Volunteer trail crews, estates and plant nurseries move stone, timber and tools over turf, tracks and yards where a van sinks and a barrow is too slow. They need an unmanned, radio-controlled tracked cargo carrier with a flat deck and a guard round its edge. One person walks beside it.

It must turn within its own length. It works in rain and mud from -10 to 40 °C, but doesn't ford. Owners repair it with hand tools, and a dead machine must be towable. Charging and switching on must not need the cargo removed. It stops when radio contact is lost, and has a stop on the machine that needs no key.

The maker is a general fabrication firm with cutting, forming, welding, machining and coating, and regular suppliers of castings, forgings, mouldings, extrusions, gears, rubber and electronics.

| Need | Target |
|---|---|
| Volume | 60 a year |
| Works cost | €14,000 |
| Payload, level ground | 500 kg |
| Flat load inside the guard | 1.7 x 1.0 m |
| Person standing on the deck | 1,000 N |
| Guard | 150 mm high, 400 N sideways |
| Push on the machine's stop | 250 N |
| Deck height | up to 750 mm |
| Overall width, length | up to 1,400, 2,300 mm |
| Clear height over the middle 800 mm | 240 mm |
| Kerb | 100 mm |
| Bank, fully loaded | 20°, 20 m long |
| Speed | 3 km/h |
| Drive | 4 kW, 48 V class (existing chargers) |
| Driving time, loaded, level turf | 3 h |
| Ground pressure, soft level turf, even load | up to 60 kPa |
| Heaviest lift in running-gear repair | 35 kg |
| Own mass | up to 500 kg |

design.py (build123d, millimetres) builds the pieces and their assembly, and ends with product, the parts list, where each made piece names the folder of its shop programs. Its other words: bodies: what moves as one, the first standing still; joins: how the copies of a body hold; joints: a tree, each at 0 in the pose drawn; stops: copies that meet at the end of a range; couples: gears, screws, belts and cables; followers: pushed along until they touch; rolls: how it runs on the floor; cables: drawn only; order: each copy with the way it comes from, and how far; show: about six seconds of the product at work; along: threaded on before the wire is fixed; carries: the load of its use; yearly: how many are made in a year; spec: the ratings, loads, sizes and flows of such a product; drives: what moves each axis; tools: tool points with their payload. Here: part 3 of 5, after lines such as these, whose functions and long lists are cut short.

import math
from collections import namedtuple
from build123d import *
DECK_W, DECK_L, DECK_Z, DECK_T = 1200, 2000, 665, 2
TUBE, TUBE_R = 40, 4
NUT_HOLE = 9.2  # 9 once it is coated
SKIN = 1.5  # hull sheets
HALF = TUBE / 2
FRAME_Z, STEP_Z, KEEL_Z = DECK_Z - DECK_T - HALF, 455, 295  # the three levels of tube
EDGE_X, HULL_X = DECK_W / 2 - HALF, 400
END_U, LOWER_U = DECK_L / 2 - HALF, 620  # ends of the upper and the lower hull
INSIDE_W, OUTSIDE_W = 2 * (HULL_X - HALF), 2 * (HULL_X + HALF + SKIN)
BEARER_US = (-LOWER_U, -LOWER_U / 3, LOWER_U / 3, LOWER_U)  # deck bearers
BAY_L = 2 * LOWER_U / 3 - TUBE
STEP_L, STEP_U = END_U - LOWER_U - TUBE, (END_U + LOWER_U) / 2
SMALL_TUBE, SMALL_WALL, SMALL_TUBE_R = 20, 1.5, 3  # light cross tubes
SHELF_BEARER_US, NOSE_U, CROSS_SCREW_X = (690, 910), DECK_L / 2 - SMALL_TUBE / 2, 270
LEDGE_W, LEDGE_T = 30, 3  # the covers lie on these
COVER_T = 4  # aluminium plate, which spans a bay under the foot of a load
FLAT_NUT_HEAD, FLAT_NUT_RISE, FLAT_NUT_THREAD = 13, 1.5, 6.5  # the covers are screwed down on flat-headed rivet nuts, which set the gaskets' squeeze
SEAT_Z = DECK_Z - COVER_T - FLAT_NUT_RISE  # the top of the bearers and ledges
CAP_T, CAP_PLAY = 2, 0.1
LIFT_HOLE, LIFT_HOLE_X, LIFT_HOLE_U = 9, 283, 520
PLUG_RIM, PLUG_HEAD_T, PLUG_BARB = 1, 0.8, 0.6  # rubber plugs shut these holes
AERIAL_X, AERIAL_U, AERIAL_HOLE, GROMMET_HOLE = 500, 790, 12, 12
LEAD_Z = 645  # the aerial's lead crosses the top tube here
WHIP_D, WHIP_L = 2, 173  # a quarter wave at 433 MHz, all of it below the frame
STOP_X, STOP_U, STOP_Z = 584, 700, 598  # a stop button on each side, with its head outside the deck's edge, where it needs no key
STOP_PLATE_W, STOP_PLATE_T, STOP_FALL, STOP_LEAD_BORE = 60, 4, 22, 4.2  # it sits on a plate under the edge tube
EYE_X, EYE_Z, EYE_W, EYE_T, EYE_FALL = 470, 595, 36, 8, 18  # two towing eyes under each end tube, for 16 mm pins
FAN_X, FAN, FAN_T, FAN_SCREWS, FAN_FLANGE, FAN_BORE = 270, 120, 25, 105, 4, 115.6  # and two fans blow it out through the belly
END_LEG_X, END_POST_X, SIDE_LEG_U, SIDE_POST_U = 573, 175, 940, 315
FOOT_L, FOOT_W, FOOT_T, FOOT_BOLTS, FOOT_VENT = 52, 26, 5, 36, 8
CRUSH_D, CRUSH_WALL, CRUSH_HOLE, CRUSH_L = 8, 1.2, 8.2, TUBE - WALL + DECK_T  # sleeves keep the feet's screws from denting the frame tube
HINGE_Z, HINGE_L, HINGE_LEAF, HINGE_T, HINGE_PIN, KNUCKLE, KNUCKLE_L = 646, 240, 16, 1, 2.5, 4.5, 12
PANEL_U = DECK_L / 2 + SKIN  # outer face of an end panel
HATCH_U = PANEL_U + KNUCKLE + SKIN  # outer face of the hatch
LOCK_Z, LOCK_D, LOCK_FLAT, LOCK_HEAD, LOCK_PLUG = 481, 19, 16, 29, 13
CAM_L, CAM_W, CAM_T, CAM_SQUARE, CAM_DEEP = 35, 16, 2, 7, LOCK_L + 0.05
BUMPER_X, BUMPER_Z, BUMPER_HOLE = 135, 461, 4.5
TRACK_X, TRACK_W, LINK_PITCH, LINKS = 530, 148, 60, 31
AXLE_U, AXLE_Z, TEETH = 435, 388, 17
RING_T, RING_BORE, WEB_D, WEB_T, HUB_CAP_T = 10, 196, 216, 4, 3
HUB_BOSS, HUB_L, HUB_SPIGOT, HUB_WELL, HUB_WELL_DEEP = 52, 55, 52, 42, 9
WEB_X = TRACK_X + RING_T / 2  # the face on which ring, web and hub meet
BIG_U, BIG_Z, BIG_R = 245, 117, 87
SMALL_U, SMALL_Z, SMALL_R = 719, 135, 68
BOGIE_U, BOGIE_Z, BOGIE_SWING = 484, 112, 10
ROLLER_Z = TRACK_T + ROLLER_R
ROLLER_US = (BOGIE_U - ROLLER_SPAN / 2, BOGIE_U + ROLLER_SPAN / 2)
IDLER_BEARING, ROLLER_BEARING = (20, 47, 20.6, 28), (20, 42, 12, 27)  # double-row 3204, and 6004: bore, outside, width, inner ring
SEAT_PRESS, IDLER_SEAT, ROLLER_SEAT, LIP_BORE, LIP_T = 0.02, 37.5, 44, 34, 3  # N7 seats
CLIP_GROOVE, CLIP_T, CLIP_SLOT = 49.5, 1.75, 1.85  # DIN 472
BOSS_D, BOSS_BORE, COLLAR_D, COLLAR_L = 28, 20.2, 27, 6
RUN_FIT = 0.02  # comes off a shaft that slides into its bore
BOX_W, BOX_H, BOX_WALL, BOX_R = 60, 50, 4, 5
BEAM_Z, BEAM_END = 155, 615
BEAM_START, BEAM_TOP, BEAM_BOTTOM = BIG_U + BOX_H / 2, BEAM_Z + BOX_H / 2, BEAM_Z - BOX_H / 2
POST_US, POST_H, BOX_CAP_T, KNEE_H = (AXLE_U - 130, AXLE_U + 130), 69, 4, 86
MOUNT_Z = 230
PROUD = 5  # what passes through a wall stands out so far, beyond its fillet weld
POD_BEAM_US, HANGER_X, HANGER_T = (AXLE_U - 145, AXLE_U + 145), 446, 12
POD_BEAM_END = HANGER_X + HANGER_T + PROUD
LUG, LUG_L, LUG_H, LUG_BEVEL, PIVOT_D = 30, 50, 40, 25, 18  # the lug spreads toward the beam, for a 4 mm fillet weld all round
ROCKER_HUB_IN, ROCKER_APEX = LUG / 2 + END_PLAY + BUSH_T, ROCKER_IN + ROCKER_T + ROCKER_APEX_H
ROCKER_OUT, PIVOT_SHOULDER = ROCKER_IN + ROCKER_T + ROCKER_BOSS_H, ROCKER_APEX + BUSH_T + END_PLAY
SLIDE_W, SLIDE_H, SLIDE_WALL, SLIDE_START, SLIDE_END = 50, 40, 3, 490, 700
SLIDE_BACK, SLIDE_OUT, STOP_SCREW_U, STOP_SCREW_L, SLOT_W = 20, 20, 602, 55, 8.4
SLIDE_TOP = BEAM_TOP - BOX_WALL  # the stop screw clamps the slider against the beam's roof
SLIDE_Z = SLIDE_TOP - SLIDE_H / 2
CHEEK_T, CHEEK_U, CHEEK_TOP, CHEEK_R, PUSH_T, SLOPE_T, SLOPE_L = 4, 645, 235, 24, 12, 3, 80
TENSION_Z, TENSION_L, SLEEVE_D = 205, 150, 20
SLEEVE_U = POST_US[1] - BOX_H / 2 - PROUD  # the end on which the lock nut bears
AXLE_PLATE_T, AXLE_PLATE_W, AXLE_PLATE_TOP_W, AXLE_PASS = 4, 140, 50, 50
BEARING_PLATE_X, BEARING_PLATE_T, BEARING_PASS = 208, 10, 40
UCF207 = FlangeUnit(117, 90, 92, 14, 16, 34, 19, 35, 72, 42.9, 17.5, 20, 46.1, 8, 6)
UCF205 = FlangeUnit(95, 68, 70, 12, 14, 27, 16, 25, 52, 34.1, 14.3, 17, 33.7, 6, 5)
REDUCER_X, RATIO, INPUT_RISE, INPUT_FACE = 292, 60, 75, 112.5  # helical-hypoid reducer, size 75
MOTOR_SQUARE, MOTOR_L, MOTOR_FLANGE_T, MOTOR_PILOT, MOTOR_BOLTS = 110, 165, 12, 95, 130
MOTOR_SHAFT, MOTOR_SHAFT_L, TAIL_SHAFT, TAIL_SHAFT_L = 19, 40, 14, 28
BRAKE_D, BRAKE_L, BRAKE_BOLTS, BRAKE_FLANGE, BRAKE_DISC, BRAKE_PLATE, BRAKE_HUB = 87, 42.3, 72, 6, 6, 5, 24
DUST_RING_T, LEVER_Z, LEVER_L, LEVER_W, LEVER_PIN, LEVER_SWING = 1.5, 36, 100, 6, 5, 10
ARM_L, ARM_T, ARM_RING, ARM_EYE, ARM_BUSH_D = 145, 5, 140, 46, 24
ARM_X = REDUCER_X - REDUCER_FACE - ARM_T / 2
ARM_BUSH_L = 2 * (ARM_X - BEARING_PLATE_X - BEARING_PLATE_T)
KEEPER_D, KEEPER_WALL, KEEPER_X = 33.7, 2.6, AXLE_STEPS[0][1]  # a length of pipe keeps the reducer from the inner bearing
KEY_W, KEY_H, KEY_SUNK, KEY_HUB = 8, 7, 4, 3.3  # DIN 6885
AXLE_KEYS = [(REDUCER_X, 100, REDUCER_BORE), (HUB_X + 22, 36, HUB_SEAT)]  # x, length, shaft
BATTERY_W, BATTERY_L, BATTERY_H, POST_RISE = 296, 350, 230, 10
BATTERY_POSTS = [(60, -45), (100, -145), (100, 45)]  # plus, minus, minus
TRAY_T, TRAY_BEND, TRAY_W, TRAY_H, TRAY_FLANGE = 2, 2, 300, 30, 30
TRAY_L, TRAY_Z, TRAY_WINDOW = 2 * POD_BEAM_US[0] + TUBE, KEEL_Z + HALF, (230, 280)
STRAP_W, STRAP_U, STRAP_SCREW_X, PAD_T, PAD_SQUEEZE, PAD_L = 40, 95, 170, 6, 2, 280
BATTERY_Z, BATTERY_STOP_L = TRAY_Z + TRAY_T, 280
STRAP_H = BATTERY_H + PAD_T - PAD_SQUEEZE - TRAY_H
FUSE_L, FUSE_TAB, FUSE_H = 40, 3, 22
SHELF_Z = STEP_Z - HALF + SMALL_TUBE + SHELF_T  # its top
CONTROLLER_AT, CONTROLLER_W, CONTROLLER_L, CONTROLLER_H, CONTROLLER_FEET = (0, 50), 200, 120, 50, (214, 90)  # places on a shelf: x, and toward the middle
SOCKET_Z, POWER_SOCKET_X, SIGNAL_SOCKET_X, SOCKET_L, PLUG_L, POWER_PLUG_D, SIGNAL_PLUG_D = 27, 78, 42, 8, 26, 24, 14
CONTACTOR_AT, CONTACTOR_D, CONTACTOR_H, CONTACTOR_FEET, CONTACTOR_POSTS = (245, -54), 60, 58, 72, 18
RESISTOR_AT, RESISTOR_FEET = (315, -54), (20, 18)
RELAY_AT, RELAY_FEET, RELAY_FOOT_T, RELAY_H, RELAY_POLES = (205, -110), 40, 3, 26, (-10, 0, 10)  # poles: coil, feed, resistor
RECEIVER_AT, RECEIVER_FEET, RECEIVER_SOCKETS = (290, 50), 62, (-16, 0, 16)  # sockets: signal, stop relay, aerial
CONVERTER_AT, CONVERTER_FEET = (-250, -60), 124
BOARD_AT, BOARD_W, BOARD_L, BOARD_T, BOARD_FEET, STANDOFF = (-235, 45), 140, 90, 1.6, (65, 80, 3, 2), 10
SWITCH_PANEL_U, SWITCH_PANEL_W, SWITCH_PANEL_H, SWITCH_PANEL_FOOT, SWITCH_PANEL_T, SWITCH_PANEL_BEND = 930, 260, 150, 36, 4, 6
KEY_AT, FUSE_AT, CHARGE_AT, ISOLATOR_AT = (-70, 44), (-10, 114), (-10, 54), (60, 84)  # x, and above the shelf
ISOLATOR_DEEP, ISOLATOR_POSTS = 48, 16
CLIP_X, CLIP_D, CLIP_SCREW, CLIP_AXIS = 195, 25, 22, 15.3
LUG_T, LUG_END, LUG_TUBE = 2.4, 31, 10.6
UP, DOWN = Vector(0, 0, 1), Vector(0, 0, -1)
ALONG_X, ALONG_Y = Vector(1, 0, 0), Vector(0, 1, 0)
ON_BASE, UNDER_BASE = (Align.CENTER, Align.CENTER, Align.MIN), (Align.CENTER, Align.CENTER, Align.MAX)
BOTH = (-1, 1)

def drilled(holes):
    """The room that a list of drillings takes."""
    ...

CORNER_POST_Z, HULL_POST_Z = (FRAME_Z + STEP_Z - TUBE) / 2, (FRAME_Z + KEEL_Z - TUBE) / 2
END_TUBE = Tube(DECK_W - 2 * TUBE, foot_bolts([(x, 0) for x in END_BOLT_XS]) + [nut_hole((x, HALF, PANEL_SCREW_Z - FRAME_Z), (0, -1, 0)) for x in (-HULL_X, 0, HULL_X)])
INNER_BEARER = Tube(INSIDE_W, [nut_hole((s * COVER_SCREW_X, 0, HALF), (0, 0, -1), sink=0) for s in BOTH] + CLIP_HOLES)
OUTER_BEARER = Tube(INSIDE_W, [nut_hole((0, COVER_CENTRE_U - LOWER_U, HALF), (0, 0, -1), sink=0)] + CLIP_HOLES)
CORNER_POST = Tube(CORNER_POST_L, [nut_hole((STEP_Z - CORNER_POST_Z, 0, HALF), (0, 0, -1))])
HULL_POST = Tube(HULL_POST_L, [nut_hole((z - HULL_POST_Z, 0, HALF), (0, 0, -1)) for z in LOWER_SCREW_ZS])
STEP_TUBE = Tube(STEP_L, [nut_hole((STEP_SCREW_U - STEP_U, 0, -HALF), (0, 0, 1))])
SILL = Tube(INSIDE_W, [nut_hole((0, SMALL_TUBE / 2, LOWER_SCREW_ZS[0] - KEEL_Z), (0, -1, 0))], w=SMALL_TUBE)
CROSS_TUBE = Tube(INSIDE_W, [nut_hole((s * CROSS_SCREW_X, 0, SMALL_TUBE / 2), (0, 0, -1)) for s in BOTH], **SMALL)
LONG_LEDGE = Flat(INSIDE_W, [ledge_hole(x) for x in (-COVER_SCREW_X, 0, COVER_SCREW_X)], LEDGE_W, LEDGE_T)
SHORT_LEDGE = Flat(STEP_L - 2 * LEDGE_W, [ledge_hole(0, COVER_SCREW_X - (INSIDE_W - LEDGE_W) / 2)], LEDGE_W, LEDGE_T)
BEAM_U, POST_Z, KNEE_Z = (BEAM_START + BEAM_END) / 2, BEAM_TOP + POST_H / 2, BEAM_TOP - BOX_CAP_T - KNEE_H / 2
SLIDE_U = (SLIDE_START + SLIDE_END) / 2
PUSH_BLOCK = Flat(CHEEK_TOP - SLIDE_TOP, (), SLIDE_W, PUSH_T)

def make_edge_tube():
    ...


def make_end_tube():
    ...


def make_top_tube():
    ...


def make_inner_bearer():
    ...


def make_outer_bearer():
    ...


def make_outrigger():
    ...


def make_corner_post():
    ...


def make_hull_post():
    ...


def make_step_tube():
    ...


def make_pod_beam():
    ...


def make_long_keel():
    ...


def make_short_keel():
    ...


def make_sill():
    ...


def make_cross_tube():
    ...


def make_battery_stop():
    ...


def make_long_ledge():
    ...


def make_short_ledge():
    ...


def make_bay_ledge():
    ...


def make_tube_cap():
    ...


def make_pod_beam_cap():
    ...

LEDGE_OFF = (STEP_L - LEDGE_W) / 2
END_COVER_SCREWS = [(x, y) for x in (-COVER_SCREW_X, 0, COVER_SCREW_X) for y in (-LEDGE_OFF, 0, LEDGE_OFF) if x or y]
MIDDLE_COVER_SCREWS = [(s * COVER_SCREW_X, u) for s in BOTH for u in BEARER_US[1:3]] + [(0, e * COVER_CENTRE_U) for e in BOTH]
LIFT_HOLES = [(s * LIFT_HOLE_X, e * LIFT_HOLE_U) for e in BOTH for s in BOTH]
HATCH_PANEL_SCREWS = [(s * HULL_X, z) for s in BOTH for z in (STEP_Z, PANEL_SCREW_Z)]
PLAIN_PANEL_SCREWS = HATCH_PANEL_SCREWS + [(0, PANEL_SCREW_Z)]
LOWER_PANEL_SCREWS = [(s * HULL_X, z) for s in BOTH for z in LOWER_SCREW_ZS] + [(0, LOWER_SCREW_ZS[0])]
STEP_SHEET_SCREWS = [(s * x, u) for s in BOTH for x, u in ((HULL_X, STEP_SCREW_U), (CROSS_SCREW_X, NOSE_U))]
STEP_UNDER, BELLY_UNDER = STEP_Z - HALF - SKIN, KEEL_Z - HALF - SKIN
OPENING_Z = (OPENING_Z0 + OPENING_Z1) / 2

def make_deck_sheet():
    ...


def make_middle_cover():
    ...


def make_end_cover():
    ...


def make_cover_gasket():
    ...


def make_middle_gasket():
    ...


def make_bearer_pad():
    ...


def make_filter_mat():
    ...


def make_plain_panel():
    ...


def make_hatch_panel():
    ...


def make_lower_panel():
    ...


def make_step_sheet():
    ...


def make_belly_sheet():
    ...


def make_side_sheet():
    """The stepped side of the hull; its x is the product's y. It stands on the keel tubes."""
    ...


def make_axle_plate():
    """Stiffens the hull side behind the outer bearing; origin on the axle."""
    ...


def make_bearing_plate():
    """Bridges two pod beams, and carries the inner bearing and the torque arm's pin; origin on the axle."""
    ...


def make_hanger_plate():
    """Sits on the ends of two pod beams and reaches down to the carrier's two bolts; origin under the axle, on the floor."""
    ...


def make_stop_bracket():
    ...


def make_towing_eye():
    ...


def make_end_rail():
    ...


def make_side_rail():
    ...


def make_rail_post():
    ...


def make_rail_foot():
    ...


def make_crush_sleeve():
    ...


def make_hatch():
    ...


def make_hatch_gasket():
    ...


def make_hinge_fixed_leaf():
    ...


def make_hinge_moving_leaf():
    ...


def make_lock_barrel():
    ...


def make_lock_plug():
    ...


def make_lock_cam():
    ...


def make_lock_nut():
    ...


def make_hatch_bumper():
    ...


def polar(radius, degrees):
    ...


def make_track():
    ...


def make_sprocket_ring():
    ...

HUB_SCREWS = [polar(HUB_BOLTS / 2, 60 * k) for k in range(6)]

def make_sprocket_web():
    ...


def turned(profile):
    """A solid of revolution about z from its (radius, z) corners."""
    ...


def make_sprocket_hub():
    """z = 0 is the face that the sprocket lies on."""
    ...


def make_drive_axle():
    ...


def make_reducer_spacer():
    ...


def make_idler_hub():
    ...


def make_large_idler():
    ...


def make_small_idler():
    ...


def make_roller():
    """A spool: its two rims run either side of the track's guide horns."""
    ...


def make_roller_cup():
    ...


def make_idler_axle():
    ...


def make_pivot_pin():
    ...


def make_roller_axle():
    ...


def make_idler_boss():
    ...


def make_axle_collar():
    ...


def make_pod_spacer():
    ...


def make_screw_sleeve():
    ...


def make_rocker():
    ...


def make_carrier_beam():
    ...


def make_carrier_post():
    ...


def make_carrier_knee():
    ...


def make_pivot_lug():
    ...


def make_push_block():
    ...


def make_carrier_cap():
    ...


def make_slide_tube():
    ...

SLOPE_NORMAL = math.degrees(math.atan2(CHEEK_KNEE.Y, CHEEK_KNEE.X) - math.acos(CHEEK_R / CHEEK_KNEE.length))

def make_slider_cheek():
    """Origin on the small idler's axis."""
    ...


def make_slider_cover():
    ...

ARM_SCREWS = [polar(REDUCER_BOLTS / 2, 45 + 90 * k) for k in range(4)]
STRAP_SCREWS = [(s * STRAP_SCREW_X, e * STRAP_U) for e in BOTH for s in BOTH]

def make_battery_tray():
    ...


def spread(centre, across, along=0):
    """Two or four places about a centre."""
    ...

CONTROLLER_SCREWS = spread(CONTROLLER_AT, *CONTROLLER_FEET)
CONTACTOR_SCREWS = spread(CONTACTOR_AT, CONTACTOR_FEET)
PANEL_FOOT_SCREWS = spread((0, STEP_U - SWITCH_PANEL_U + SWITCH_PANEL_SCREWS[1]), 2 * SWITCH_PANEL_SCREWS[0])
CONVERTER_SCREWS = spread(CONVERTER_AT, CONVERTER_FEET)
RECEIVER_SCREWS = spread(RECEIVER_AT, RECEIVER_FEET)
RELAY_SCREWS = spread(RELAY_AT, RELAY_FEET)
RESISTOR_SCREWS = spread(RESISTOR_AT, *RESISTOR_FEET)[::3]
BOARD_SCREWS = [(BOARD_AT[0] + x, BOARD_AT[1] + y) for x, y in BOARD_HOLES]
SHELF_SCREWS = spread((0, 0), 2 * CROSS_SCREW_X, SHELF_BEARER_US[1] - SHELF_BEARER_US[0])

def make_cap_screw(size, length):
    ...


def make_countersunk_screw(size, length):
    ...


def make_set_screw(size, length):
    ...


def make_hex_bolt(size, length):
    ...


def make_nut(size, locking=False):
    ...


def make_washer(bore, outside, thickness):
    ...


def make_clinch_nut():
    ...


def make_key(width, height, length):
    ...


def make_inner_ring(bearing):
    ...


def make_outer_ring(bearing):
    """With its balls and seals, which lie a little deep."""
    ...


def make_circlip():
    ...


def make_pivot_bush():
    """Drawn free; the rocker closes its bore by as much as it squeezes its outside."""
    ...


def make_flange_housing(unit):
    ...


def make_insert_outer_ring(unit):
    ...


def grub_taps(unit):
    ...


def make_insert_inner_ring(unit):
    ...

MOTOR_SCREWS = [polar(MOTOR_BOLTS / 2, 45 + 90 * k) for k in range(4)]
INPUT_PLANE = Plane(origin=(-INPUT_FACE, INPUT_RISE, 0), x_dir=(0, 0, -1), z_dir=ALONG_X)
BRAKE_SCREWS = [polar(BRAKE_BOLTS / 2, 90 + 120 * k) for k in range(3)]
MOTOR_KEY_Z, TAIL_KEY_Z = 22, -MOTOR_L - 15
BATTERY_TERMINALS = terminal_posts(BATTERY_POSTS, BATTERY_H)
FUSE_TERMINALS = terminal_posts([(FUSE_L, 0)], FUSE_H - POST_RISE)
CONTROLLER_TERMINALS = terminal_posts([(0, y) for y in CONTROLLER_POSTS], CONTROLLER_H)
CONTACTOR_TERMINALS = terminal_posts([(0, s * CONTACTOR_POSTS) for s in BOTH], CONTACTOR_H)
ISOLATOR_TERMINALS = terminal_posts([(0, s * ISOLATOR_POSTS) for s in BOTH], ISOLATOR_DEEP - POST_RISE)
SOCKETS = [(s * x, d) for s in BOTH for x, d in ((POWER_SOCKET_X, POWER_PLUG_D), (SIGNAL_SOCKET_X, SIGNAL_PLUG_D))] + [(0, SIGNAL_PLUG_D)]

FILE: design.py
def make_blanking_plug(hole, panel):
    """The panel's outer face is z = 0."""
    r, tip = hole / 2, -panel - 2.5
    return turned([(0, PLUG_HEAD_T), (r, PLUG_HEAD_T), (r + PLUG_RIM, PLUG_HEAD_T / 2), (r + PLUG_RIM, 0), (r, 0), (r, -panel), (r + PLUG_BARB, -panel), (r - 0.5, tip), (r - 1.5, tip), (r - 1.5, -0.5), (0, -0.5)])


FAN_HUB, FAN_ARM, FAN_BLADES, FAN_LEAD = 42, 3.4, 7, 1.5


def make_fan_frame():
    """It blows toward -z; the leads leave toward -y."""
    with BuildPart() as frame:
        with BuildSketch(Plane.XY, Plane.XY.offset(FAN_T - FAN_FLANGE)):
            RectangleRounded(FAN, FAN, 6.3)
        extrude(amount=FAN_FLANGE)
        Cylinder(FAN / 2 - 0.2, FAN_T, align=ON_BASE)
        Hole(FAN_BORE / 2)
        with GridLocations(FAN_SCREWS, FAN_SCREWS, 2, 2):
            Hole(2.15)
        Cylinder(FAN_HUB / 2, FAN_ARM, align=ON_BASE)
        with PolarLocations(0, 2, angular_range=180):
            Box(FAN_BORE + 1, 4.4, FAN_ARM, align=ON_BASE)  # struts
        with Locations((0, -FAN_HUB / 2)):
            Box(2 * FAN_LEAD + 0.1, FAN, FAN_LEAD + 0.05, align=(Align.CENTER, Align.MAX, Align.MIN), mode=Mode.SUBTRACT)
    return frame.part


def make_fan_rotor():
    low, high, tip = FAN_ARM + 0.4, FAN_T - 0.5, FAN_BORE / 2 - 1.5
    with BuildPart() as rotor:
        with PolarLocations(FAN_HUB / 4 + tip / 2, FAN_BLADES):
            with Locations(Pos(0, 0, (low + high) / 2) * Rot(50, 0, 0)):
                Box(tip - FAN_HUB / 2 + 4, 24, 1.6)
        Cylinder(tip, 2 * FAN_T, mode=Mode.INTERSECT)
        with Locations((0, 0, low)):
            Cylinder(FAN_HUB / 2, high - low, align=ON_BASE)
    return rotor.part


def make_fan_leads():
    with BuildPart() as leads:
        with BuildSketch(Plane.XZ.offset(FAN_HUB / 2)):
            with Locations((0, FAN_LEAD / 2)):
                SlotOverall(2 * FAN_LEAD, FAN_LEAD)
        extrude(amount=(FAN - FAN_HUB) / 2 + 12)
    return leads.part


def make_aerial():
    """Hangs through the deck from a flat cap. Its screened stem reaches down past the frame tubes, and the whip stands free below them"""
    foot, tip = -DECK_T - TUBE, -DECK_T - TUBE - WHIP_L
    return turned([(0, 1), (6.5, 1), (7, 0), (AERIAL_HOLE / 2, 0), (AERIAL_HOLE / 2, -10), (4.5, -10), (4.5, foot + 5), (WHIP_D / 2, foot), (WHIP_D / 2, tip), (0, tip)])


# ---------------------------------------------------------------- controls: the panel's face is z = 0, the hand at +z
def make_stop_body():
    with BuildPart() as body:
        Cylinder(14.75, 11, align=ON_BASE)
        fillet(body.edges().group_by(Axis.Z)[-1], 1.2)
        Cylinder(11, 13, align=UNDER_BASE)
        with Locations((0, 0, 11)):
            Cylinder(9.17, 11.6, mode=Mode.SUBTRACT)
    return body.part


def make_stop_head():
    with BuildPart() as head:
        with Locations((0, 0, 39)):
            Cylinder(20, 19, align=UNDER_BASE)
        fillet(head.edges().group_by(Axis.Z)[-1], 9.5)
        fillet(head.edges().group_by(Axis.Z)[0], 1.5)
        with Locations((0, 0, 10.2)):
            Cylinder(9.02, 26, align=ON_BASE)
    return head.part


def make_ring_nut(outside, height):
    with BuildPart() as nut:
        Cylinder(outside / 2, height, align=ON_BASE)
        with PolarLocations(outside / 2, 12):
            Hole(1.3)
        Hole(11)
    return nut.part


def make_stop_contacts():
    with BuildPart() as contacts:
        with Locations((0, 0, -13)):
            Box(29.5, 29.5, 6, align=UNDER_BASE)
        with Locations((0, 0, -19)):
            Box(19.7, 38, 28, align=UNDER_BASE)
        with Locations((0, 0, -47)):
            Cylinder(3.25, 4, mode=Mode.SUBTRACT)  # the lead is moulded in here
    return contacts.part


def make_key_switch_head():
    with BuildPart() as head:
        Cylinder(15, 9, align=ON_BASE)
        chamfer(head.edges().group_by(Axis.Z)[-1], 1.5)
        Cylinder(11, 16, align=UNDER_BASE)
        with Locations((0, 11.5)):
            Box(3, 2.4, 1.6, align=UNDER_BASE)  # lug in the hole's notch
        with Locations((0, 0, 2)):
            Cylinder(9.65, 7, align=ON_BASE, mode=Mode.SUBTRACT)
    return head.part


def make_key_switch_lock():
    with BuildPart() as lock:
        with Locations((0, 0, 2)):
            Cylinder(9.5, 8.5, align=ON_BASE)
            Box(2, 8, 24, align=ON_BASE)
        with BuildSketch(Plane.YZ):
            with Locations((0, 32)):
                RectangleRounded(24, 20, 7)
            with Locations((0, 37)):
                Circle(2.5, mode=Mode.SUBTRACT)
        extrude(amount=1, both=True)
    return lock.part


def make_key_switch_contacts():
    with BuildPart() as contacts:
        with Locations((0, 0, -16)):
            Box(30, 34, 8)
            Cylinder(11.05, 4, align=ON_BASE, mode=Mode.SUBTRACT)
        with Locations((0, 0, -20)):
            Box(9.8, 40, 25, align=UNDER_BASE)
        with Locations((0, -15, -45), (0, 15, -45)):
            Cylinder(3.3, 4, mode=Mode.SUBTRACT)  # screw terminals
    return contacts.part


def make_isolator_body():
    """Goes through the panel from behind, so its z points away from the hand."""
    with BuildPart() as body:
        with BuildSketch(Plane.XY.offset(SWITCH_PANEL_T)):
            RectangleRounded(50, 58, 8)
        extrude(amount=ISOLATOR_DEEP - POST_RISE - SWITCH_PANEL_T)
        with Locations((0, 0, SWITCH_PANEL_T)):
            Cylinder(11, 14, align=UNDER_BASE)
            Cylinder(5.05, 14, align=UNDER_BASE, mode=Mode.SUBTRACT)
            Cylinder(7.05, 3.1, align=UNDER_BASE, mode=Mode.SUBTRACT)
        with Locations(*[(0, s * ISOLATOR_POSTS + side * 9.1, ISOLATOR_DEEP - POST_RISE) for s in BOTH for side in BOTH]):
            Box(12, 2, POST_RISE + 4, align=(Align.MAX, Align.CENTER, Align.MIN))  # barriers keep the lugs from turning
        add(ISOLATOR_TERMINALS[0])
        add(drilled(ISOLATOR_TERMINALS[1]), mode=Mode.SUBTRACT)
    return body.part


def make_isolator_key():
    with BuildPart() as key:
        with Locations((0, 0, -SWITCH_PANEL_T)):
            Cylinder(5, 20, align=ON_BASE)
            Cylinder(7, 3, align=ON_BASE)  # keeps it in the body
        with BuildSketch(Plane.XY.offset(15)):
            SlotOverall(21, 12, rotation=90)
        extrude(amount=16)
        fillet(key.edges().group_by(Axis.Z)[-1], 3)
    return key.part


def make_charge_socket():
    """Its contacts are sleeves, sunk in the insulator where no finger or key reaches them; the plug bridges the two pilot contacts."""
    poles = [polar(5, 90 * k) for k in range(4)]
    with BuildPart() as shell:
        add(turned([(0, -10.5), (10, -10.5), (10, -SWITCH_PANEL_T - 2.5), (12, -SWITCH_PANEL_T - 2.5), (12, -SWITCH_PANEL_T), (10, -SWITCH_PANEL_T), (10, 11), (8.5, 11), (8.5, 0), (7.5, 0), (7.5, 10), (0, 10)]))
        with Locations(*[at + (0, 0, 10) for at in poles]):
            Cylinder(1.3, 12, align=UNDER_BASE, mode=Mode.SUBTRACT)
        with Locations(*[at + (0, 0, -10.5) for at in poles]):
            Cylinder(1.25, 5, align=UNDER_BASE)  # solder cups
        with Locations((0, 8.5, 0)):
            Box(2.2, 1.2, 11, align=ON_BASE, mode=Mode.SUBTRACT)  # keyway
    return shell.part


def make_fuse_holder():
    with BuildPart() as holder:
        add(turned([(0, 10), (5.5, 10), (6, 3), (7.5, 3), (7.5, 0), (6, 0), (6, -12), (5, -12), (5, -30), (0, -30)]))
        with Locations((0, -3, -30), (0, 3, -30)):
            Box(4.8, 0.8, 7, align=UNDER_BASE)
    return holder.part


# ================================================================ places
def place(origin, z_dir=UP, x_dir=None):
    """Where a piece stands. One that faces sideways keeps its y upward."""
    z_dir = Vector(z_dir)
    x_dir = x_dir or (ALONG_X if abs(z_dir.Z) > 0.5 else UP.cross(z_dir))
    return Plane(origin=origin, x_dir=x_dir, z_dir=z_dir).location


def within(places, *shifts):
    return [outer * shift for outer in places for shift in shifts]


def screws_on(places, spots, z=0):
    return within(places, *[Pos(*tuple(spot)[:2], z) for spot in spots])


def facing_back(places, z=0):
    return within(places, Pos(0, 0, z) * Rot(180, 0, 0))


def lifted(places, z):
    return within(places, Pos(0, 0, z))


PODS = [(-1, -1), (1, -1), (-1, 1), (1, 1)]  # side, end
POD_NAMES = ["rear left", "rear right", "front left", "front right"]


def across(u, z, x):
    """On each pod's side of the hull, facing outward."""
    return [place((s * x, e * u, z), s * ALONG_X) for s, e in PODS]


def side_view(x, u=0, z=0, apart=(0,)):
    """For a piece that is drawn with U as its x."""
    return [place((s * x + off, e * u, z), e * ALONG_X) for s, e in PODS for off in apart]


def lengthwise(x, u, z):
    """For a tube that lies along U."""
    return [place((s * x, e * u, z), UP, e * ALONG_Y) for s, e in PODS]


def standing(x, us, z):
    """For an upright tube, with its own z toward the end."""
    return [place((s * x, e * u, z), e * ALONG_Y, UP) for s, e in PODS for u in us]


def endwise(x, u, z, way=1):
    return [place((s * x, e * u, z), way * e * ALONG_Y) for s, e in PODS]


def crosswise(us, z):
    """For a tube across the hull, with its own y toward the end."""
    return [place((0, e * u, z), UP, e * ALONG_X) for e in BOTH for u in us]


def each_face(axes, out=0):
    """Facing out of the pod and facing the hull, on each of these (U, z) axes."""
    return [place((s * (TRACK_X + way * out), e * u, z), way * s * ALONG_X) for s, e in PODS for u, z in axes for way in (1, -1)]


def on_axes(axes, x=TRACK_X):
    return [place((s * x, e * u, z), s * ALONG_X) for s, e in PODS for u, z in axes]


LARGE, SMALL_AXIS, PIVOT = [(BIG_U, BIG_Z)], [(SMALL_U, SMALL_Z)], [(BOGIE_U, BOGIE_Z)]
IDLERS, ROLLERS, MOUNTS = LARGE + SMALL_AXIS, [(u, ROLLER_Z) for u in ROLLER_US], [(u, MOUNT_Z) for u in POST_US]
M4_WASHER, M5_WASHER, M6_WASHER, M8_WASHER = (4.3, 9, 0.8), (5.3, 10, 1), (6.4, 12, 1.6), (8.4, 16, 1.6)
M10_WASHER, M12_WASHER, M16_WASHER, THICK_WASHER = (10.5, 20, 2), (13, 24, 2.5), (17, 30, 3), (13, 35, 5)
DECK_UNDER, COVER_UNDER, BEARER_UNDER, HULL_SIDE = DECK_Z - DECK_T, DECK_Z - COVER_T, SEAT_Z - TUBE, HULL_X + HALF
LEDGE_Z, LEDGE_X, CROSS_Z = SEAT_Z - LEDGE_T / 2, (INSIDE_W - LEDGE_W) / 2, STEP_Z - HALF + SMALL_TUBE / 2
REAR = -ALONG_Y
SLOPE = polar(1, SLOPE_NORMAL)

RAILS = [place((0, e * END_U, DECK_Z)) for e in BOTH] + [place((s * EDGE_X, 0, DECK_Z), UP, ALONG_Y) for s in BOTH]
RAIL_SPANS = [(END_LEG_X, END_POST_X)] * 2 + [(SIDE_LEG_U, SIDE_POST_U)] * 2
RAIL_FEET = [at * Pos(s * x, 0) for at, spans in zip(RAILS, RAIL_SPANS) for x in spans for s in BOTH]
RAIL_SCREWS = screws_on(RAIL_FEET, spread((0, 0), FOOT_BOLTS), FOOT_T)
MIDDLE_COVER, END_COVERS = [Pos(0, 0, COVER_UNDER)], [Pos(0, e * STEP_U, COVER_UNDER) for e in BOTH]
HATCH_PANEL, PLAIN_PANEL = ([place((0, e * DECK_L / 2, 0), e * ALONG_Y)] for e in BOTH)
PANEL_WASHERS = screws_on(HATCH_PANEL, HATCH_PANEL_SCREWS, SKIN) + screws_on(PLAIN_PANEL, PLAIN_PANEL_SCREWS, SKIN)
LOWER_PANELS, STEP_SHEETS = [place((0, e * (LOWER_U + HALF), 0), e * ALONG_Y) for e in BOTH], crosswise([0], STEP_UNDER)
LOWER_WASHERS = screws_on(LOWER_PANELS, LOWER_PANEL_SCREWS, SKIN)
HINGE, LOCK = [place((0, -PANEL_U - KNUCKLE / 2, HINGE_Z), REAR)], [place((0, -HATCH_U, LOCK_Z), REAR)]
CAM = [place((0, CAM_DEEP - HATCH_U, LOCK_Z), -REAR)]
OUTER_UNITS, INNER_UNITS = across(AXLE_U, AXLE_Z, OUTSIDE_W / 2), facing_back(across(AXLE_U, AXLE_Z, BEARING_PLATE_X))
OUTER_BOLTS = screws_on(OUTER_UNITS, spread((0, 0), UCF207.bolts, UCF207.bolts))
HUBS, REDUCERS = across(AXLE_U, AXLE_Z, WEB_X), side_view(REDUCER_X, AXLE_U, AXLE_Z)
MOTORS = within(REDUCERS, INPUT_PLANE.location)
BRAKES, ARM_EYES = facing_back(MOTORS, -MOTOR_L), across(AXLE_U + ARM_L, AXLE_Z, ARM_X)
TRAY, BATTERY = [Pos(0, 0, TRAY_Z)], [Pos(0, 0, BATTERY_Z)]
STRAPS = [place((0, e * STRAP_U, BATTERY_Z + TRAY_H + STRAP_H + TRAY_T), DOWN) for e in BOTH]
MAIN_FUSE = screws_on(BATTERY, BATTERY_POSTS[:1], BATTERY_H + POST_RISE)
SHELVES = [place((0, e * STEP_U, SHELF_Z), UP, -e * ALONG_X) for e in BOTH]
REAR_SHELF = SHELVES[:1]
CONTROLLERS, CONTACTOR = screws_on(SHELVES, [CONTROLLER_AT]), screws_on(REAR_SHELF, [CONTACTOR_AT])
FANS = [place((s * FAN_X, 0, KEEL_Z - HALF), UP, -s * ALONG_Y) for s in BOTH]
FAN_HOLES = screws_on(FANS, spread((0, 0), FAN_SCREWS, FAN_SCREWS))
EMERGENCY_STOP = [place((s * STOP_X, -STOP_U, STOP_Z), s * ALONG_X) for s in BOTH]
CLIPS = [place((s * CLIP_X, u, BEARER_UNDER), DOWN, s * ALONG_X) for s in BOTH for u in BEARER_US]


def control(at, way=REAR):
    return [place((at[0], -SWITCH_PANEL_U, SHELF_Z + at[1]), way)]


def posts(unit, terminals):
    return screws_on([unit], [hole.at for hole in terminals[1]], terminals[1][0].at[2])


def grub_screws(units, unit):
    """With their tips on the axle."""
    return within(units, *[place(hole.at, -Vector(hole.along)) * Pos(0, 0, unit.grub - (unit.rim - unit.bore + RUN_FIT) / 2) for hole in grub_taps(unit)])


def plugs(d):
    return within(CONTROLLERS, *[place((x, CONTROLLER_L / 2, SOCKET_Z), ALONG_Y) for x, size in SOCKETS if size == d])


ISOLATOR = control(ISOLATOR_AT, -REAR)
LUGS = (within(posts(ISOLATOR[0], ISOLATOR_TERMINALS) + posts(CONTACTOR[0], CONTACTOR_TERMINALS), Rot(0, 0, 180)) + posts(CONTROLLERS[0], CONTROLLER_TERMINALS)[:3]
        + within(posts(CONTROLLERS[1], CONTROLLER_TERMINALS)[:2], Rot(0, 0, 180)) + posts(MAIN_FUSE[0], FUSE_TERMINALS) + posts(BATTERY[0], BATTERY_TERMINALS)[1:])
TERMINALS = lifted(LUGS, LUG_T) + lifted(MAIN_FUSE, FUSE_TAB)

PLACES = {
    # frame
    "Edge tube": [place((s * EDGE_X, 0, FRAME_Z), UP, -s * ALONG_Y) for s in BOTH],
    "End tube": crosswise([END_U], FRAME_Z),
    "Top tube": [place((s * HULL_X, 0, FRAME_Z), UP, -s * ALONG_Y) for s in BOTH],
    "Inner bearer": crosswise(BEARER_US[2:3], SEAT_Z - HALF),
    "Outer bearer": crosswise(BEARER_US[3:], SEAT_Z - HALF),
    "Outrigger": [Pos(s * (EDGE_X + HULL_X) / 2, u, FRAME_Z) for s in BOTH for u in BEARER_US],
    "Corner post": standing(HULL_X, [END_U], CORNER_POST_Z),
    "Hull post": standing(HULL_X, [LOWER_U], HULL_POST_Z),

    "Step tube": lengthwise(HULL_X, STEP_U, STEP_Z),
    "Pod beam": crosswise(POD_BEAM_US, KEEL_Z),
    "Pod beam cap": on_axes([(u, KEEL_Z) for u in POD_BEAM_US], POD_BEAM_END - CAP_T),
    "Long keel": [place((s * (HULL_X + SKIN), 0, KEEL_Z), UP, -s * ALONG_Y) for s in BOTH],
    "Short keel": [place((s * (HULL_X + SKIN), e * AXLE_U, KEEL_Z), UP, -s * ALONG_Y) for s, e in PODS],
    "Sill": crosswise([LOWER_U + HALF - SMALL_TUBE / 2], KEEL_Z),
    "Cross tube": crosswise(SHELF_BEARER_US, CROSS_Z) + facing_back(crosswise([NOSE_U], CROSS_Z)),
    "Long ledge": crosswise([STEP_U - LEDGE_OFF, STEP_U + LEDGE_OFF], LEDGE_Z),
    "Short ledge": [place((s * LEDGE_X, e * STEP_U, LEDGE_Z), UP, -s * ALONG_Y) for s, e in PODS],
    "Bay ledge": [place((s * LEDGE_X, k * (BAY_L + TUBE), LEDGE_Z), UP, ALONG_Y) for s in BOTH for k in (-1, 0, 1)],
    "Tube cap": endwise(EDGE_X, DECK_L / 2 - CAP_T, FRAME_Z),
    "Axle plate": side_view(HULL_SIDE - AXLE_PLATE_T / 2, AXLE_U, AXLE_Z),
    "Bearing plate": side_view(BEARING_PLATE_X + BEARING_PLATE_T / 2, AXLE_U, AXLE_Z),
    "Hanger plate": side_view(HANGER_X + HANGER_T / 2, AXLE_U),
    "Stop bracket": EMERGENCY_STOP,
    "Towing eye": across(END_U, EYE_Z, EYE_X),
    "Side sheet": [place((x, 0, 0), ALONG_X) for x in (-HULL_SIDE - SKIN, HULL_SIDE)],
    "Belly sheet": [Pos(0, 0, BELLY_UNDER)],
    "Deck sheet": [Pos(0, 0, DECK_UNDER)],
    "Crush sleeve": lifted(RAIL_SCREWS, -FOOT_T - CRUSH_L),
    "Battery tray": TRAY,
    "Tray nut": facing_back(screws_on(TRAY, STRAP_SCREWS, TRAY_H)),
    "Battery stop": crosswise([(BATTERY_L + SMALL_TUBE) / 2 + 0.5], BATTERY_Z + SMALL_TUBE / 2),
    # covers and rails
    "Middle cover": MIDDLE_COVER,
    "End cover": END_COVERS,
    "Cover gasket": lifted(END_COVERS, -FLAT_NUT_RISE),
    "Middle gasket": lifted(MIDDLE_COVER, -FLAT_NUT_RISE),
    "Bearer pad": crosswise(BEARER_US[2:3], SEAT_Z),
    "Cover plug": screws_on(MIDDLE_COVER, LIFT_HOLES, COVER_T),
    "Cover screw": screws_on(MIDDLE_COVER, MIDDLE_COVER_SCREWS, COVER_T) + screws_on(END_COVERS, END_COVER_SCREWS, COVER_T),
    "Hatch panel": HATCH_PANEL,
    "Plain panel": PLAIN_PANEL,
    "Panel washer": PANEL_WASHERS,
    "Panel screw": lifted(PANEL_WASHERS, M6_WASHER[2]),
    "Lower panel": LOWER_PANELS,
    "Lower panel washer": LOWER_WASHERS,
    "Lower panel screw": lifted(LOWER_WASHERS, M6_WASHER[2]),
    "Step sheet": STEP_SHEETS,
    "Filter mat": screws_on(STEP_SHEETS, [(0, STEP_U)], SKIN),
    "Step screw": facing_back(screws_on(STEP_SHEETS, STEP_SHEET_SCREWS)),
    "End rail": lifted(RAILS[:2], FOOT_T),
    "Side rail": lifted(RAILS[2:], FOOT_T),
    "Rail post": [at * Pos(s * spans[1], 0, FOOT_T) for at, spans in zip(RAILS, RAIL_SPANS) for s in BOTH],
    "Rail foot": RAIL_FEET,
    "Rail screw": RAIL_SCREWS,
    "Rail nut": facing_back(RAIL_SCREWS, -FOOT_T - DECK_T - TUBE),
    # hatch
    "Hatch": [place((0, SKIN - HATCH_U, 0), REAR)],
    "Hatch gasket": [place((0, SKIN - HATCH_U, OPENING_Z), -REAR)],
    "Hinge fixed leaf": HINGE,
    "Hinge moving leaf": HINGE,
    "Hatch bumper": [place((s * BUMPER_X, -HATCH_U, BUMPER_Z), REAR) for s in BOTH],
    "Lock barrel": LOCK,
    "Lock plug": LOCK,
    "Lock nut": facing_back(LOCK, -SKIN),
    "Lock cam": CAM,
    "Cam washer": lifted(CAM, CAM_T),
    "Cam screw": lifted(CAM, CAM_T + M4_WASHER[2]),
    # pods
    "Track": side_view(TRACK_X),
    "Carrier beam": lengthwise(TRACK_X, BEAM_U, BEAM_Z),
    "Carrier knee": standing(TRACK_X, [BIG_U], KNEE_Z),
    "Carrier post": standing(TRACK_X, POST_US, POST_Z),
    "Carrier cap": [Pos(s * TRACK_X, e * u, z) for s, e in PODS for u, z in [(BIG_U, BEAM_TOP - BOX_CAP_T)] + [(u, BEAM_TOP + POST_H) for u in POST_US]],
    "Idler boss": on_axes(IDLERS, TRACK_X - IDLER_SEAT),
    "Screw sleeve": endwise(TRACK_X, SLEEVE_U, TENSION_Z),
    "Pivot lug": lengthwise(TRACK_X, BOGIE_U, BEAM_BOTTOM - LUG_H / 2),
    "Pod spacer": on_axes(MOUNTS, HANGER_X + HANGER_T),
    "Pod washer": facing_back(on_axes(MOUNTS, HANGER_X)) + on_axes(MOUNTS, TRACK_X + BOX_W / 2 + PROUD),
    "Pod bolt": facing_back(on_axes(MOUNTS, HANGER_X - M16_WASHER[2])),
    "Pod nut": on_axes(MOUNTS, TRACK_X + BOX_W / 2 + PROUD + M16_WASHER[2]),
    "Slide tube": lengthwise(TRACK_X, SLIDE_U, SLIDE_Z),
    "Slider cheek": side_view(TRACK_X, SMALL_U, SMALL_Z, [s * (SLIDE_W + CHEEK_T) / 2 for s in BOTH]),
    "Push block": standing(TRACK_X, [CHEEK_U + PUSH_T / 2], CHEEK_TOP - PUSH_BLOCK.length / 2),
    "Slider cover": [place((s * TRACK_X, e * (CHEEK_U + PUSH_T), CHEEK_TOP), (0, e * SLOPE.X, SLOPE.Y), Vector(0, e * SLOPE.Y, -SLOPE.X)) * Pos(SLOPE_T * SLOPE.X / SLOPE.Y, 0) for s, e in PODS],
    "Stop nut": facing_back(lengthwise(TRACK_X, STOP_SCREW_U, BEAM_BOTTOM)),
    "Stop screw": facing_back(lengthwise(TRACK_X, STOP_SCREW_U, SLIDE_TOP - SLIDE_WALL - STOP_SCREW_L)),
    "Tension screw": endwise(TRACK_X, CHEEK_U - TENSION_L, TENSION_Z, -1),
    "Tension nut": endwise(TRACK_X, SLEEVE_U, TENSION_Z, -1),
    "Idler axle": on_axes(IDLERS),
    "Large idler": each_face(LARGE),
    "Small idler": each_face(SMALL_AXIS),
    "Idler hub": each_face(IDLERS),
    "Idler bearing inner ring": each_face(IDLERS, IDLER_SEAT),
    "Idler bearing outer ring": each_face(IDLERS, IDLER_SEAT),
    "Idler circlip": each_face(IDLERS, IDLER_SEAT - CLIP_T),
    "Axle collar": each_face(IDLERS, IDLER_SEAT + IDLER_BEARING[2]),
    "Idler nut": each_face(IDLERS, IDLER_SEAT + IDLER_BEARING[2] + COLLAR_L),
    "Rocker": each_face(PIVOT),
    "Pivot bush": within(each_face(PIVOT), Pos(0, 0, ROCKER_APEX), Pos(0, 0, ROCKER_HUB_IN) * Rot(180, 0, 0)),
    "Pivot pin": on_axes(PIVOT),
    "Pivot set screw": facing_back(lengthwise(TRACK_X, BOGIE_U, BOGIE_Z - PIVOT_D / 2 - 12)),
    "Pivot washer": each_face(PIVOT, PIVOT_SHOULDER),
    "Pivot nut": each_face(PIVOT, PIVOT_SHOULDER + M12_WASHER[2]),
    "Roller": on_axes(ROLLERS),
    "Roller cup": each_face(ROLLERS),
    "Roller axle": on_axes(ROLLERS),
    "Roller bearing inner ring": each_face(ROLLERS, ROLLER_SEAT),
    "Roller bearing outer ring": each_face(ROLLERS, ROLLER_SEAT),
    "Roller screw": each_face(ROLLERS, ROCKER_OUT),
    # drives
    "Outer bearing housing": OUTER_UNITS,
    "Outer bearing outer ring": OUTER_UNITS,
    "Outer bearing inner ring": OUTER_UNITS,
    "Outer bearing set screw": grub_screws(OUTER_UNITS, UCF207),
    "Outer bearing bolt": lifted(OUTER_BOLTS, UCF207.flange),
    "Outer bearing washer": facing_back(OUTER_BOLTS, -SKIN - AXLE_PLATE_T),
    "Outer bearing nut": facing_back(OUTER_BOLTS, -SKIN - AXLE_PLATE_T - M12_WASHER[2]),
    "Inner bearing housing": INNER_UNITS,
    "Inner bearing outer ring": INNER_UNITS,
    "Inner bearing inner ring": INNER_UNITS,
    "Inner bearing set screw": grub_screws(INNER_UNITS, UCF205),
    "Inner bearing screw": screws_on(INNER_UNITS, spread((0, 0), UCF205.bolts, UCF205.bolts), UCF205.flange),
    "Drive axle": across(AXLE_U, AXLE_Z, 0),
    **{name: [Pos(s * x, e * AXLE_U, AXLE_Z + shaft / 2 - KEY_SUNK) for s, e in PODS] for name, (x, _, shaft) in zip(("Reducer key", "Hub key"), AXLE_KEYS)},
    "Reducer spacer": across(AXLE_U, AXLE_Z, KEEPER_X),
    "Sprocket hub": HUBS,
    "Axle washer": lifted(HUBS, -HUB_WELL_DEEP),
    "Axle bolt": lifted(HUBS, THICK_WASHER[2] - HUB_WELL_DEEP),
    "Sprocket ring": lifted(HUBS, -RING_T / 2),
    "Sprocket web": HUBS,
    "Hub cap": lifted(HUBS, WEB_T),
    "Sprocket screw": screws_on(HUBS, HUB_SCREWS, WEB_T + HUB_CAP_T),
    "Reducer housing": REDUCERS,
    "Reducer wheel": REDUCERS,
    "Reducer pinion": MOTORS,
    "Torque arm": side_view(ARM_X, AXLE_U, AXLE_Z),
    "Torque arm screw": screws_on(facing_back(across(AXLE_U, AXLE_Z, ARM_X)), ARM_SCREWS, ARM_T / 2),
    "Arm bush": ARM_EYES,
    "Arm washer": lifted(ARM_EYES, ARM_BUSH_L / 2),
    "Arm pin screw": lifted(ARM_EYES, ARM_BUSH_L / 2 + M10_WASHER[2]),
    "Motor housing": MOTORS,
    "Motor stator": MOTORS,
    "Motor rotor": MOTORS,
    "Motor encoder": MOTORS,
    "Motor key": within(MOTORS, place((0, MOTOR_SHAFT / 2 - 3.5, MOTOR_KEY_Z), ALONG_Y, UP)),
    "Brake key": within(MOTORS, place((0, 3 - TAIL_SHAFT / 2, TAIL_KEY_Z), -ALONG_Y, UP)),
    "Motor screw": screws_on(facing_back(MOTORS), MOTOR_SCREWS, MOTOR_FLANGE_T),
    "Brake body": BRAKES,
    "Brake plate": BRAKES,
    "Brake disc": BRAKES,
    "Brake leads": BRAKES,
    "Brake dust ring": BRAKES,
    "Brake lever": lifted(BRAKES, LEVER_Z),
    "Brake screw": screws_on(BRAKES, BRAKE_SCREWS, BRAKE_L),
    # battery and electrics
    "Battery": BATTERY,
    "Battery strap": STRAPS,
    "Battery pad": lifted(STRAPS, TRAY_T),
    "Strap screw": screws_on(TRAY, STRAP_SCREWS, TRAY_H + 2 * TRAY_T),
    "Main fuse": MAIN_FUSE,
    "Cable lug": LUGS,
    "Terminal washer": TERMINALS,
    "Terminal screw": lifted(TERMINALS, M8_WASHER[2]),
    "Terminal boot": TERMINALS,
    "Shelf": SHELVES,
    "Shelf screw": screws_on(SHELVES, SHELF_SCREWS),
    "Motor controller": CONTROLLERS,
    "Controller screw": screws_on(SHELVES, CONTROLLER_SCREWS, 5),
    "Power plug": plugs(POWER_PLUG_D),
    "Signal plug": plugs(SIGNAL_PLUG_D),
    "Contactor": CONTACTOR,
    "Contactor screw": screws_on(REAR_SHELF, CONTACTOR_SCREWS, 5),
    "Precharge resistor": screws_on(REAR_SHELF, [RESISTOR_AT]),
    "Resistor screw": screws_on(REAR_SHELF, RESISTOR_SCREWS, 2),
    "Precharge relay": screws_on(REAR_SHELF, [RELAY_AT]),
    "Radio receiver": screws_on(REAR_SHELF, [RECEIVER_AT]),
    "Converter": screws_on(REAR_SHELF, [CONVERTER_AT]),
    "Module screw": screws_on(REAR_SHELF, RECEIVER_SCREWS + CONVERTER_SCREWS, 2) + screws_on(REAR_SHELF, RELAY_SCREWS, RELAY_FOOT_T),
    "Standoff": screws_on(REAR_SHELF, BOARD_SCREWS),
    "Control board": screws_on(REAR_SHELF, [BOARD_AT], STANDOFF),
    "Board screw": screws_on(REAR_SHELF, BOARD_SCREWS, STANDOFF + BOARD_T),
    "Switch panel": [place((0, -SWITCH_PANEL_U, SHELF_Z), UP, ALONG_Y)],
    "Switch panel washer": screws_on(REAR_SHELF, PANEL_FOOT_SCREWS, SWITCH_PANEL_T),
    "Switch panel screw": screws_on(REAR_SHELF, PANEL_FOOT_SCREWS, SWITCH_PANEL_T + M5_WASHER[2]),
    "Stop button body": EMERGENCY_STOP,
    "Stop button head": EMERGENCY_STOP,
    "Stop button nut": facing_back(EMERGENCY_STOP, -STOP_PLATE_T),
    "Stop button contacts": EMERGENCY_STOP,
    "Key switch head": control(KEY_AT),
    "Key switch lock": control(KEY_AT),
    "Key switch nut": facing_back(control(KEY_AT), -SWITCH_PANEL_T),
    "Key switch contacts": control(KEY_AT),
    "Isolator body": ISOLATOR,
    "Isolator key": control(ISOLATOR_AT),
    "Isolator nut": control(ISOLATOR_AT),
    "Charge socket": control(CHARGE_AT),
    "Charge socket nut": control(CHARGE_AT),
    "Fuse holder": control(FUSE_AT),
    "Fuse holder nut": facing_back(control(FUSE_AT), -SWITCH_PANEL_T),
    "Cable clip band": CLIPS,
    "Cable clip liner": CLIPS,
    "Clip screw": screws_on(CLIPS, [(CLIP_SCREW, 0)], 2.2),
    "Aerial": [Pos(AERIAL_X, -AERIAL_U, DECK_Z)],
    "Aerial nut": [place((AERIAL_X, -AERIAL_U, DECK_UNDER), DOWN)],
    "Grommet": [place((HULL_X + s * HALF, -AERIAL_U, LEAD_Z), s * ALONG_X) for s in BOTH],
    "Tube plug": [place((-HULL_SIDE, AERIAL_U, LEAD_Z), -ALONG_X)],
    "Stop grommet": [place((s * OUTSIDE_W / 2, -STOP_U, STOP_Z), s * ALONG_X) for s in BOTH],
    "Fan frame": FANS,
    "Fan rotor": FANS,
    "Fan leads": FANS,
    "Fan nut": lifted(FAN_HOLES, FAN_FLANGE),
    "Fan screw": facing_back(FAN_HOLES, -SKIN),
}
NUTTED = {"End tube": END_TUBE, "Inner bearer": INNER_BEARER, "Outer bearer": OUTER_BEARER, "Corner post": CORNER_POST, "Hull post": HULL_POST, "Step tube": STEP_TUBE,
          "Sill": SILL, "Cross tube": CROSS_TUBE}


def nuts_in(stocks, sunk):
    """Each countersunk, or each flat-headed rivet nut's tube or bar, and its place."""
    return [(f"{name}-{k + 1}", at * place(hole.at, -Vector(hole.along))) for name, stock in stocks.items() for k, at in enumerate(PLACES[name])
            for hole in stock.holes if hole.d == NUT_HOLE and bool(hole.sink) == sunk]


RIVET_NUTS = {"Rivet nut": nuts_in(NUTTED, True), "Bearer nut": nuts_in(NUTTED, False), "Ledge nut": nuts_in({"Long ledge": LONG_LEDGE, "Short ledge": SHORT_LEDGE}, False)}
PLACES.update({name: [at for _, at in nuts] for name, nuts in RIVET_NUTS.items()})


def placed(piece, name):
    return [at * piece for at in PLACES[name]]


if __name__ == "__main__":
    assembly = Compound(children=[
        *placed(make_edge_tube(), "Edge tube"),  # Edge tube
        *placed(make_end_tube(), "End tube"),  # End tube
        *placed(make_top_tube(), "Top tube"),  # Top tube
        *placed(make_inner_bearer(), "Inner bearer"),  # Inner bearer
        *placed(make_outer_bearer(), "Outer bearer"),  # Outer bearer
        *placed(make_outrigger(), "Outrigger"),  # Outrigger
        *placed(make_corner_post(), "Corner post"),  # Corner post
        *placed(make_hull_post(), "Hull post"),  # Hull post
        *placed(make_step_tube(), "Step tube"),  # Step tube
        *placed(make_pod_beam(), "Pod beam"),  # Pod beam
        *placed(make_pod_beam_cap(), "Pod beam cap"),  # Pod beam cap
        *placed(make_long_keel(), "Long keel"),  # Long keel
        *placed(make_short_keel(), "Short keel"),  # Short keel
        *placed(make_sill(), "Sill"),  # Sill
        *placed(make_cross_tube(), "Cross tube"),  # Cross tube
        *placed(make_long_ledge(), "Long ledge"),  # Long ledge
        *placed(make_short_ledge(), "Short ledge"),  # Short ledge
        *placed(make_bay_ledge(), "Bay ledge"),  # Bay ledge
        *placed(make_tube_cap(), "Tube cap"),  # Tube cap
        *placed(make_axle_plate(), "Axle plate"),  # Axle plate
        *placed(make_bearing_plate(), "Bearing plate"),  # Bearing plate
        *placed(make_hanger_plate(), "Hanger plate"),  # Hanger plate
        *placed(make_stop_bracket(), "Stop bracket"),  # Stop bracket
        *placed(make_towing_eye(), "Towing eye"),  # Towing eye
        *placed(make_side_sheet(), "Side sheet"),  # Side sheet
        *placed(make_belly_sheet(), "Belly sheet"),  # Belly sheet
        *placed(make_deck_sheet(), "Deck sheet"),  # Deck sheet
        *placed(make_crush_sleeve(), "Crush sleeve"),  # Crush sleeve
        *placed(make_battery_tray(), "Battery tray"),  # Battery tray
        *placed(make_clinch_nut(), "Tray nut"),  # Tray nut
        *placed(make_battery_stop(), "Battery stop"),  # Battery stop
        *placed(make_middle_cover(), "Middle cover"),  # Middle cover
        *placed(make_end_cover(), "End cover"),  # End cover
        *placed(make_cover_gasket(), "Cover gasket"),  # Cover gasket
        *placed(make_middle_gasket(), "Middle gasket"),  # Middle gasket
        *placed(make_bearer_pad(), "Bearer pad"),  # Bearer pad
        *placed(make_blanking_plug(LIFT_HOLE, COVER_T), "Cover plug"),  # Cover plug
        *placed(make_countersunk_screw(6, 25), "Cover screw"),  # Cover screw
        *placed(make_hatch_panel(), "Hatch panel"),  # Hatch panel
        *placed(make_plain_panel(), "Plain panel"),  # Plain panel
        *placed(make_washer(*M6_WASHER), "Panel washer"),  # Panel washer
        *placed(make_cap_screw(6, 20), "Panel screw"),  # Panel screw
        *placed(make_lower_panel(), "Lower panel"),  # Lower panel
        *placed(make_washer(*M6_WASHER), "Lower panel washer"),  # Lower panel washer
        *placed(make_cap_screw(6, 20), "Lower panel screw"),  # Lower panel screw
        *placed(make_step_sheet(), "Step sheet"),  # Step sheet
        *placed(make_filter_mat(), "Filter mat"),  # Filter mat
        *placed(make_cap_screw(6, 16), "Step screw"),  # Step screw
        *placed(make_end_rail(), "End rail"),  # End rail
        *placed(make_side_rail(), "Side rail"),  # Side rail
        *placed(make_rail_post(), "Rail post"),  # Rail post
        *placed(make_rail_foot(), "Rail foot"),  # Rail foot
        *placed(make_cap_screw(5, 60), "Rail screw"),  # Rail screw
        *placed(make_nut(5, locking=True), "Rail nut"),  # Rail nut
        *placed(make_hatch(), "Hatch"),  # Hatch
        *placed(make_hatch_gasket(), "Hatch gasket"),  # Hatch gasket
        *placed(make_hinge_fixed_leaf(), "Hinge fixed leaf"),  # Hinge fixed leaf
        *placed(make_hinge_moving_leaf(), "Hinge moving leaf"),  # Hinge moving leaf
        *placed(make_hatch_bumper(), "Hatch bumper"),  # Hatch bumper
        *placed(make_lock_barrel(), "Lock barrel"),  # Lock barrel
        *placed(make_lock_plug(), "Lock plug"),  # Lock plug
        *placed(make_lock_nut(), "Lock nut"),  # Lock nut
        *placed(make_lock_cam(), "Lock cam"),  # Lock cam
        *placed(make_washer(*M4_WASHER), "Cam washer"),  # Cam washer
        *placed(make_cap_screw(4, 8), "Cam screw"),  # Cam screw
        *placed(make_track(), "Track"),  # Track
        *placed(make_carrier_beam(), "Carrier beam"),  # Carrier beam
        *placed(make_carrier_knee(), "Carrier knee"),  # Carrier knee
        *placed(make_carrier_post(), "Carrier post"),  # Carrier post
        *placed(make_carrier_cap(), "Carrier cap"),  # Carrier cap
        *placed(make_idler_boss(), "Idler boss"),  # Idler boss
        *placed(make_screw_sleeve(), "Screw sleeve"),  # Screw sleeve
        *placed(make_pivot_lug(), "Pivot lug"),  # Pivot lug
        *placed(make_pod_spacer(), "Pod spacer"),  # Pod spacer
        *placed(make_washer(*M16_WASHER), "Pod washer"),  # Pod washer
        *placed(make_hex_bolt(16, 150), "Pod bolt"),  # Pod bolt
        *placed(make_nut(16, locking=True), "Pod nut"),  # Pod nut
        *placed(make_slide_tube(), "Slide tube"),  # Slide tube
        *placed(make_slider_cheek(), "Slider cheek"),  # Slider cheek
        *placed(make_push_block(), "Push block"),  # Push block
        *placed(make_slider_cover(), "Slider cover"),  # Slider cover
        *placed(make_nut(8), "Stop nut"),  # Stop nut
        *placed(make_hex_bolt(8, STOP_SCREW_L), "Stop screw"),  # Stop screw
        *placed(make_hex_bolt(12, TENSION_L), "Tension screw"),  # Tension screw
        *placed(make_nut(12), "Tension nut"),  # Tension nut
        *placed(make_idler_axle(), "Idler axle"),  # Idler axle
        *placed(make_large_idler(), "Large idler"),  # Large idler
        *placed(make_small_idler(), "Small idler"),  # Small idler
        *placed(make_idler_hub(), "Idler hub"),  # Idler hub
        *placed(make_inner_ring(IDLER_BEARING), "Idler bearing inner ring"),  # Idler bearing inner ring
        *placed(make_outer_ring(IDLER_BEARING), "Idler bearing outer ring"),  # Idler bearing outer ring
        *placed(make_circlip(), "Idler circlip"),  # Idler circlip
        *placed(make_axle_collar(), "Axle collar"),  # Axle collar
        *placed(make_nut(12, locking=True), "Idler nut"),  # Idler nut
        *placed(make_rocker(), "Rocker"),  # Rocker
        *placed(make_pivot_bush(), "Pivot bush"),  # Pivot bush
        *placed(make_pivot_pin(), "Pivot pin"),  # Pivot pin
        *placed(make_set_screw(8, 12), "Pivot set screw"),  # Pivot set screw
        *placed(make_washer(*M12_WASHER), "Pivot washer"),  # Pivot washer
        *placed(make_nut(12, locking=True), "Pivot nut"),  # Pivot nut
        *placed(make_roller(), "Roller"),  # Roller
        *placed(make_roller_cup(), "Roller cup"),  # Roller cup
        *placed(make_roller_axle(), "Roller axle"),  # Roller axle
        *placed(make_inner_ring(ROLLER_BEARING), "Roller bearing inner ring"),  # Roller bearing inner ring
        *placed(make_outer_ring(ROLLER_BEARING), "Roller bearing outer ring"),  # Roller bearing outer ring
        *placed(make_countersunk_screw(8, 25), "Roller screw"),  # Roller screw
        *placed(make_flange_housing(UCF207), "Outer bearing housing"),  # Outer bearing housing
        *placed(make_insert_outer_ring(UCF207), "Outer bearing outer ring"),  # Outer bearing outer ring
        *placed(make_insert_inner_ring(UCF207), "Outer bearing inner ring"),  # Outer bearing inner ring
        *placed(make_set_screw(8, 8), "Outer bearing set screw"),  # Outer bearing set screw
        *placed(make_hex_bolt(12, 40), "Outer bearing bolt"),  # Outer bearing bolt
        *placed(make_washer(*M12_WASHER), "Outer bearing washer"),  # Outer bearing washer
        *placed(make_nut(12, locking=True), "Outer bearing nut"),  # Outer bearing nut
        *placed(make_flange_housing(UCF205), "Inner bearing housing"),  # Inner bearing housing
        *placed(make_insert_outer_ring(UCF205), "Inner bearing outer ring"),  # Inner bearing outer ring
        *placed(make_insert_inner_ring(UCF205), "Inner bearing inner ring"),  # Inner bearing inner ring
        *placed(make_set_screw(6, 6), "Inner bearing set screw"),  # Inner bearing set screw
        *placed(make_cap_screw(10, 25), "Inner bearing screw"),  # Inner bearing screw
        *placed(make_drive_axle(), "Drive axle"),  # Drive axle
        *placed(make_key(KEY_W, KEY_H, AXLE_KEYS[0][1]), "Reducer key"),  # Reducer key
        *placed(make_key(KEY_W, KEY_H, AXLE_KEYS[1][1]), "Hub key"),  # Hub key
        *placed(make_reducer_spacer(), "Reducer spacer"),  # Reducer spacer
        *placed(make_sprocket_hub(), "Sprocket hub"),  # Sprocket hub
        *placed(make_washer(*THICK_WASHER), "Axle washer"),  # Axle washer
        *placed(make_hex_bolt(12, 30), "Axle bolt"),  # Axle bolt
        *placed(make_sprocket_ring(), "Sprocket ring"),  # Sprocket ring

        *placed(make_sprocket_web(), "Sprocket web"),  # Sprocket web
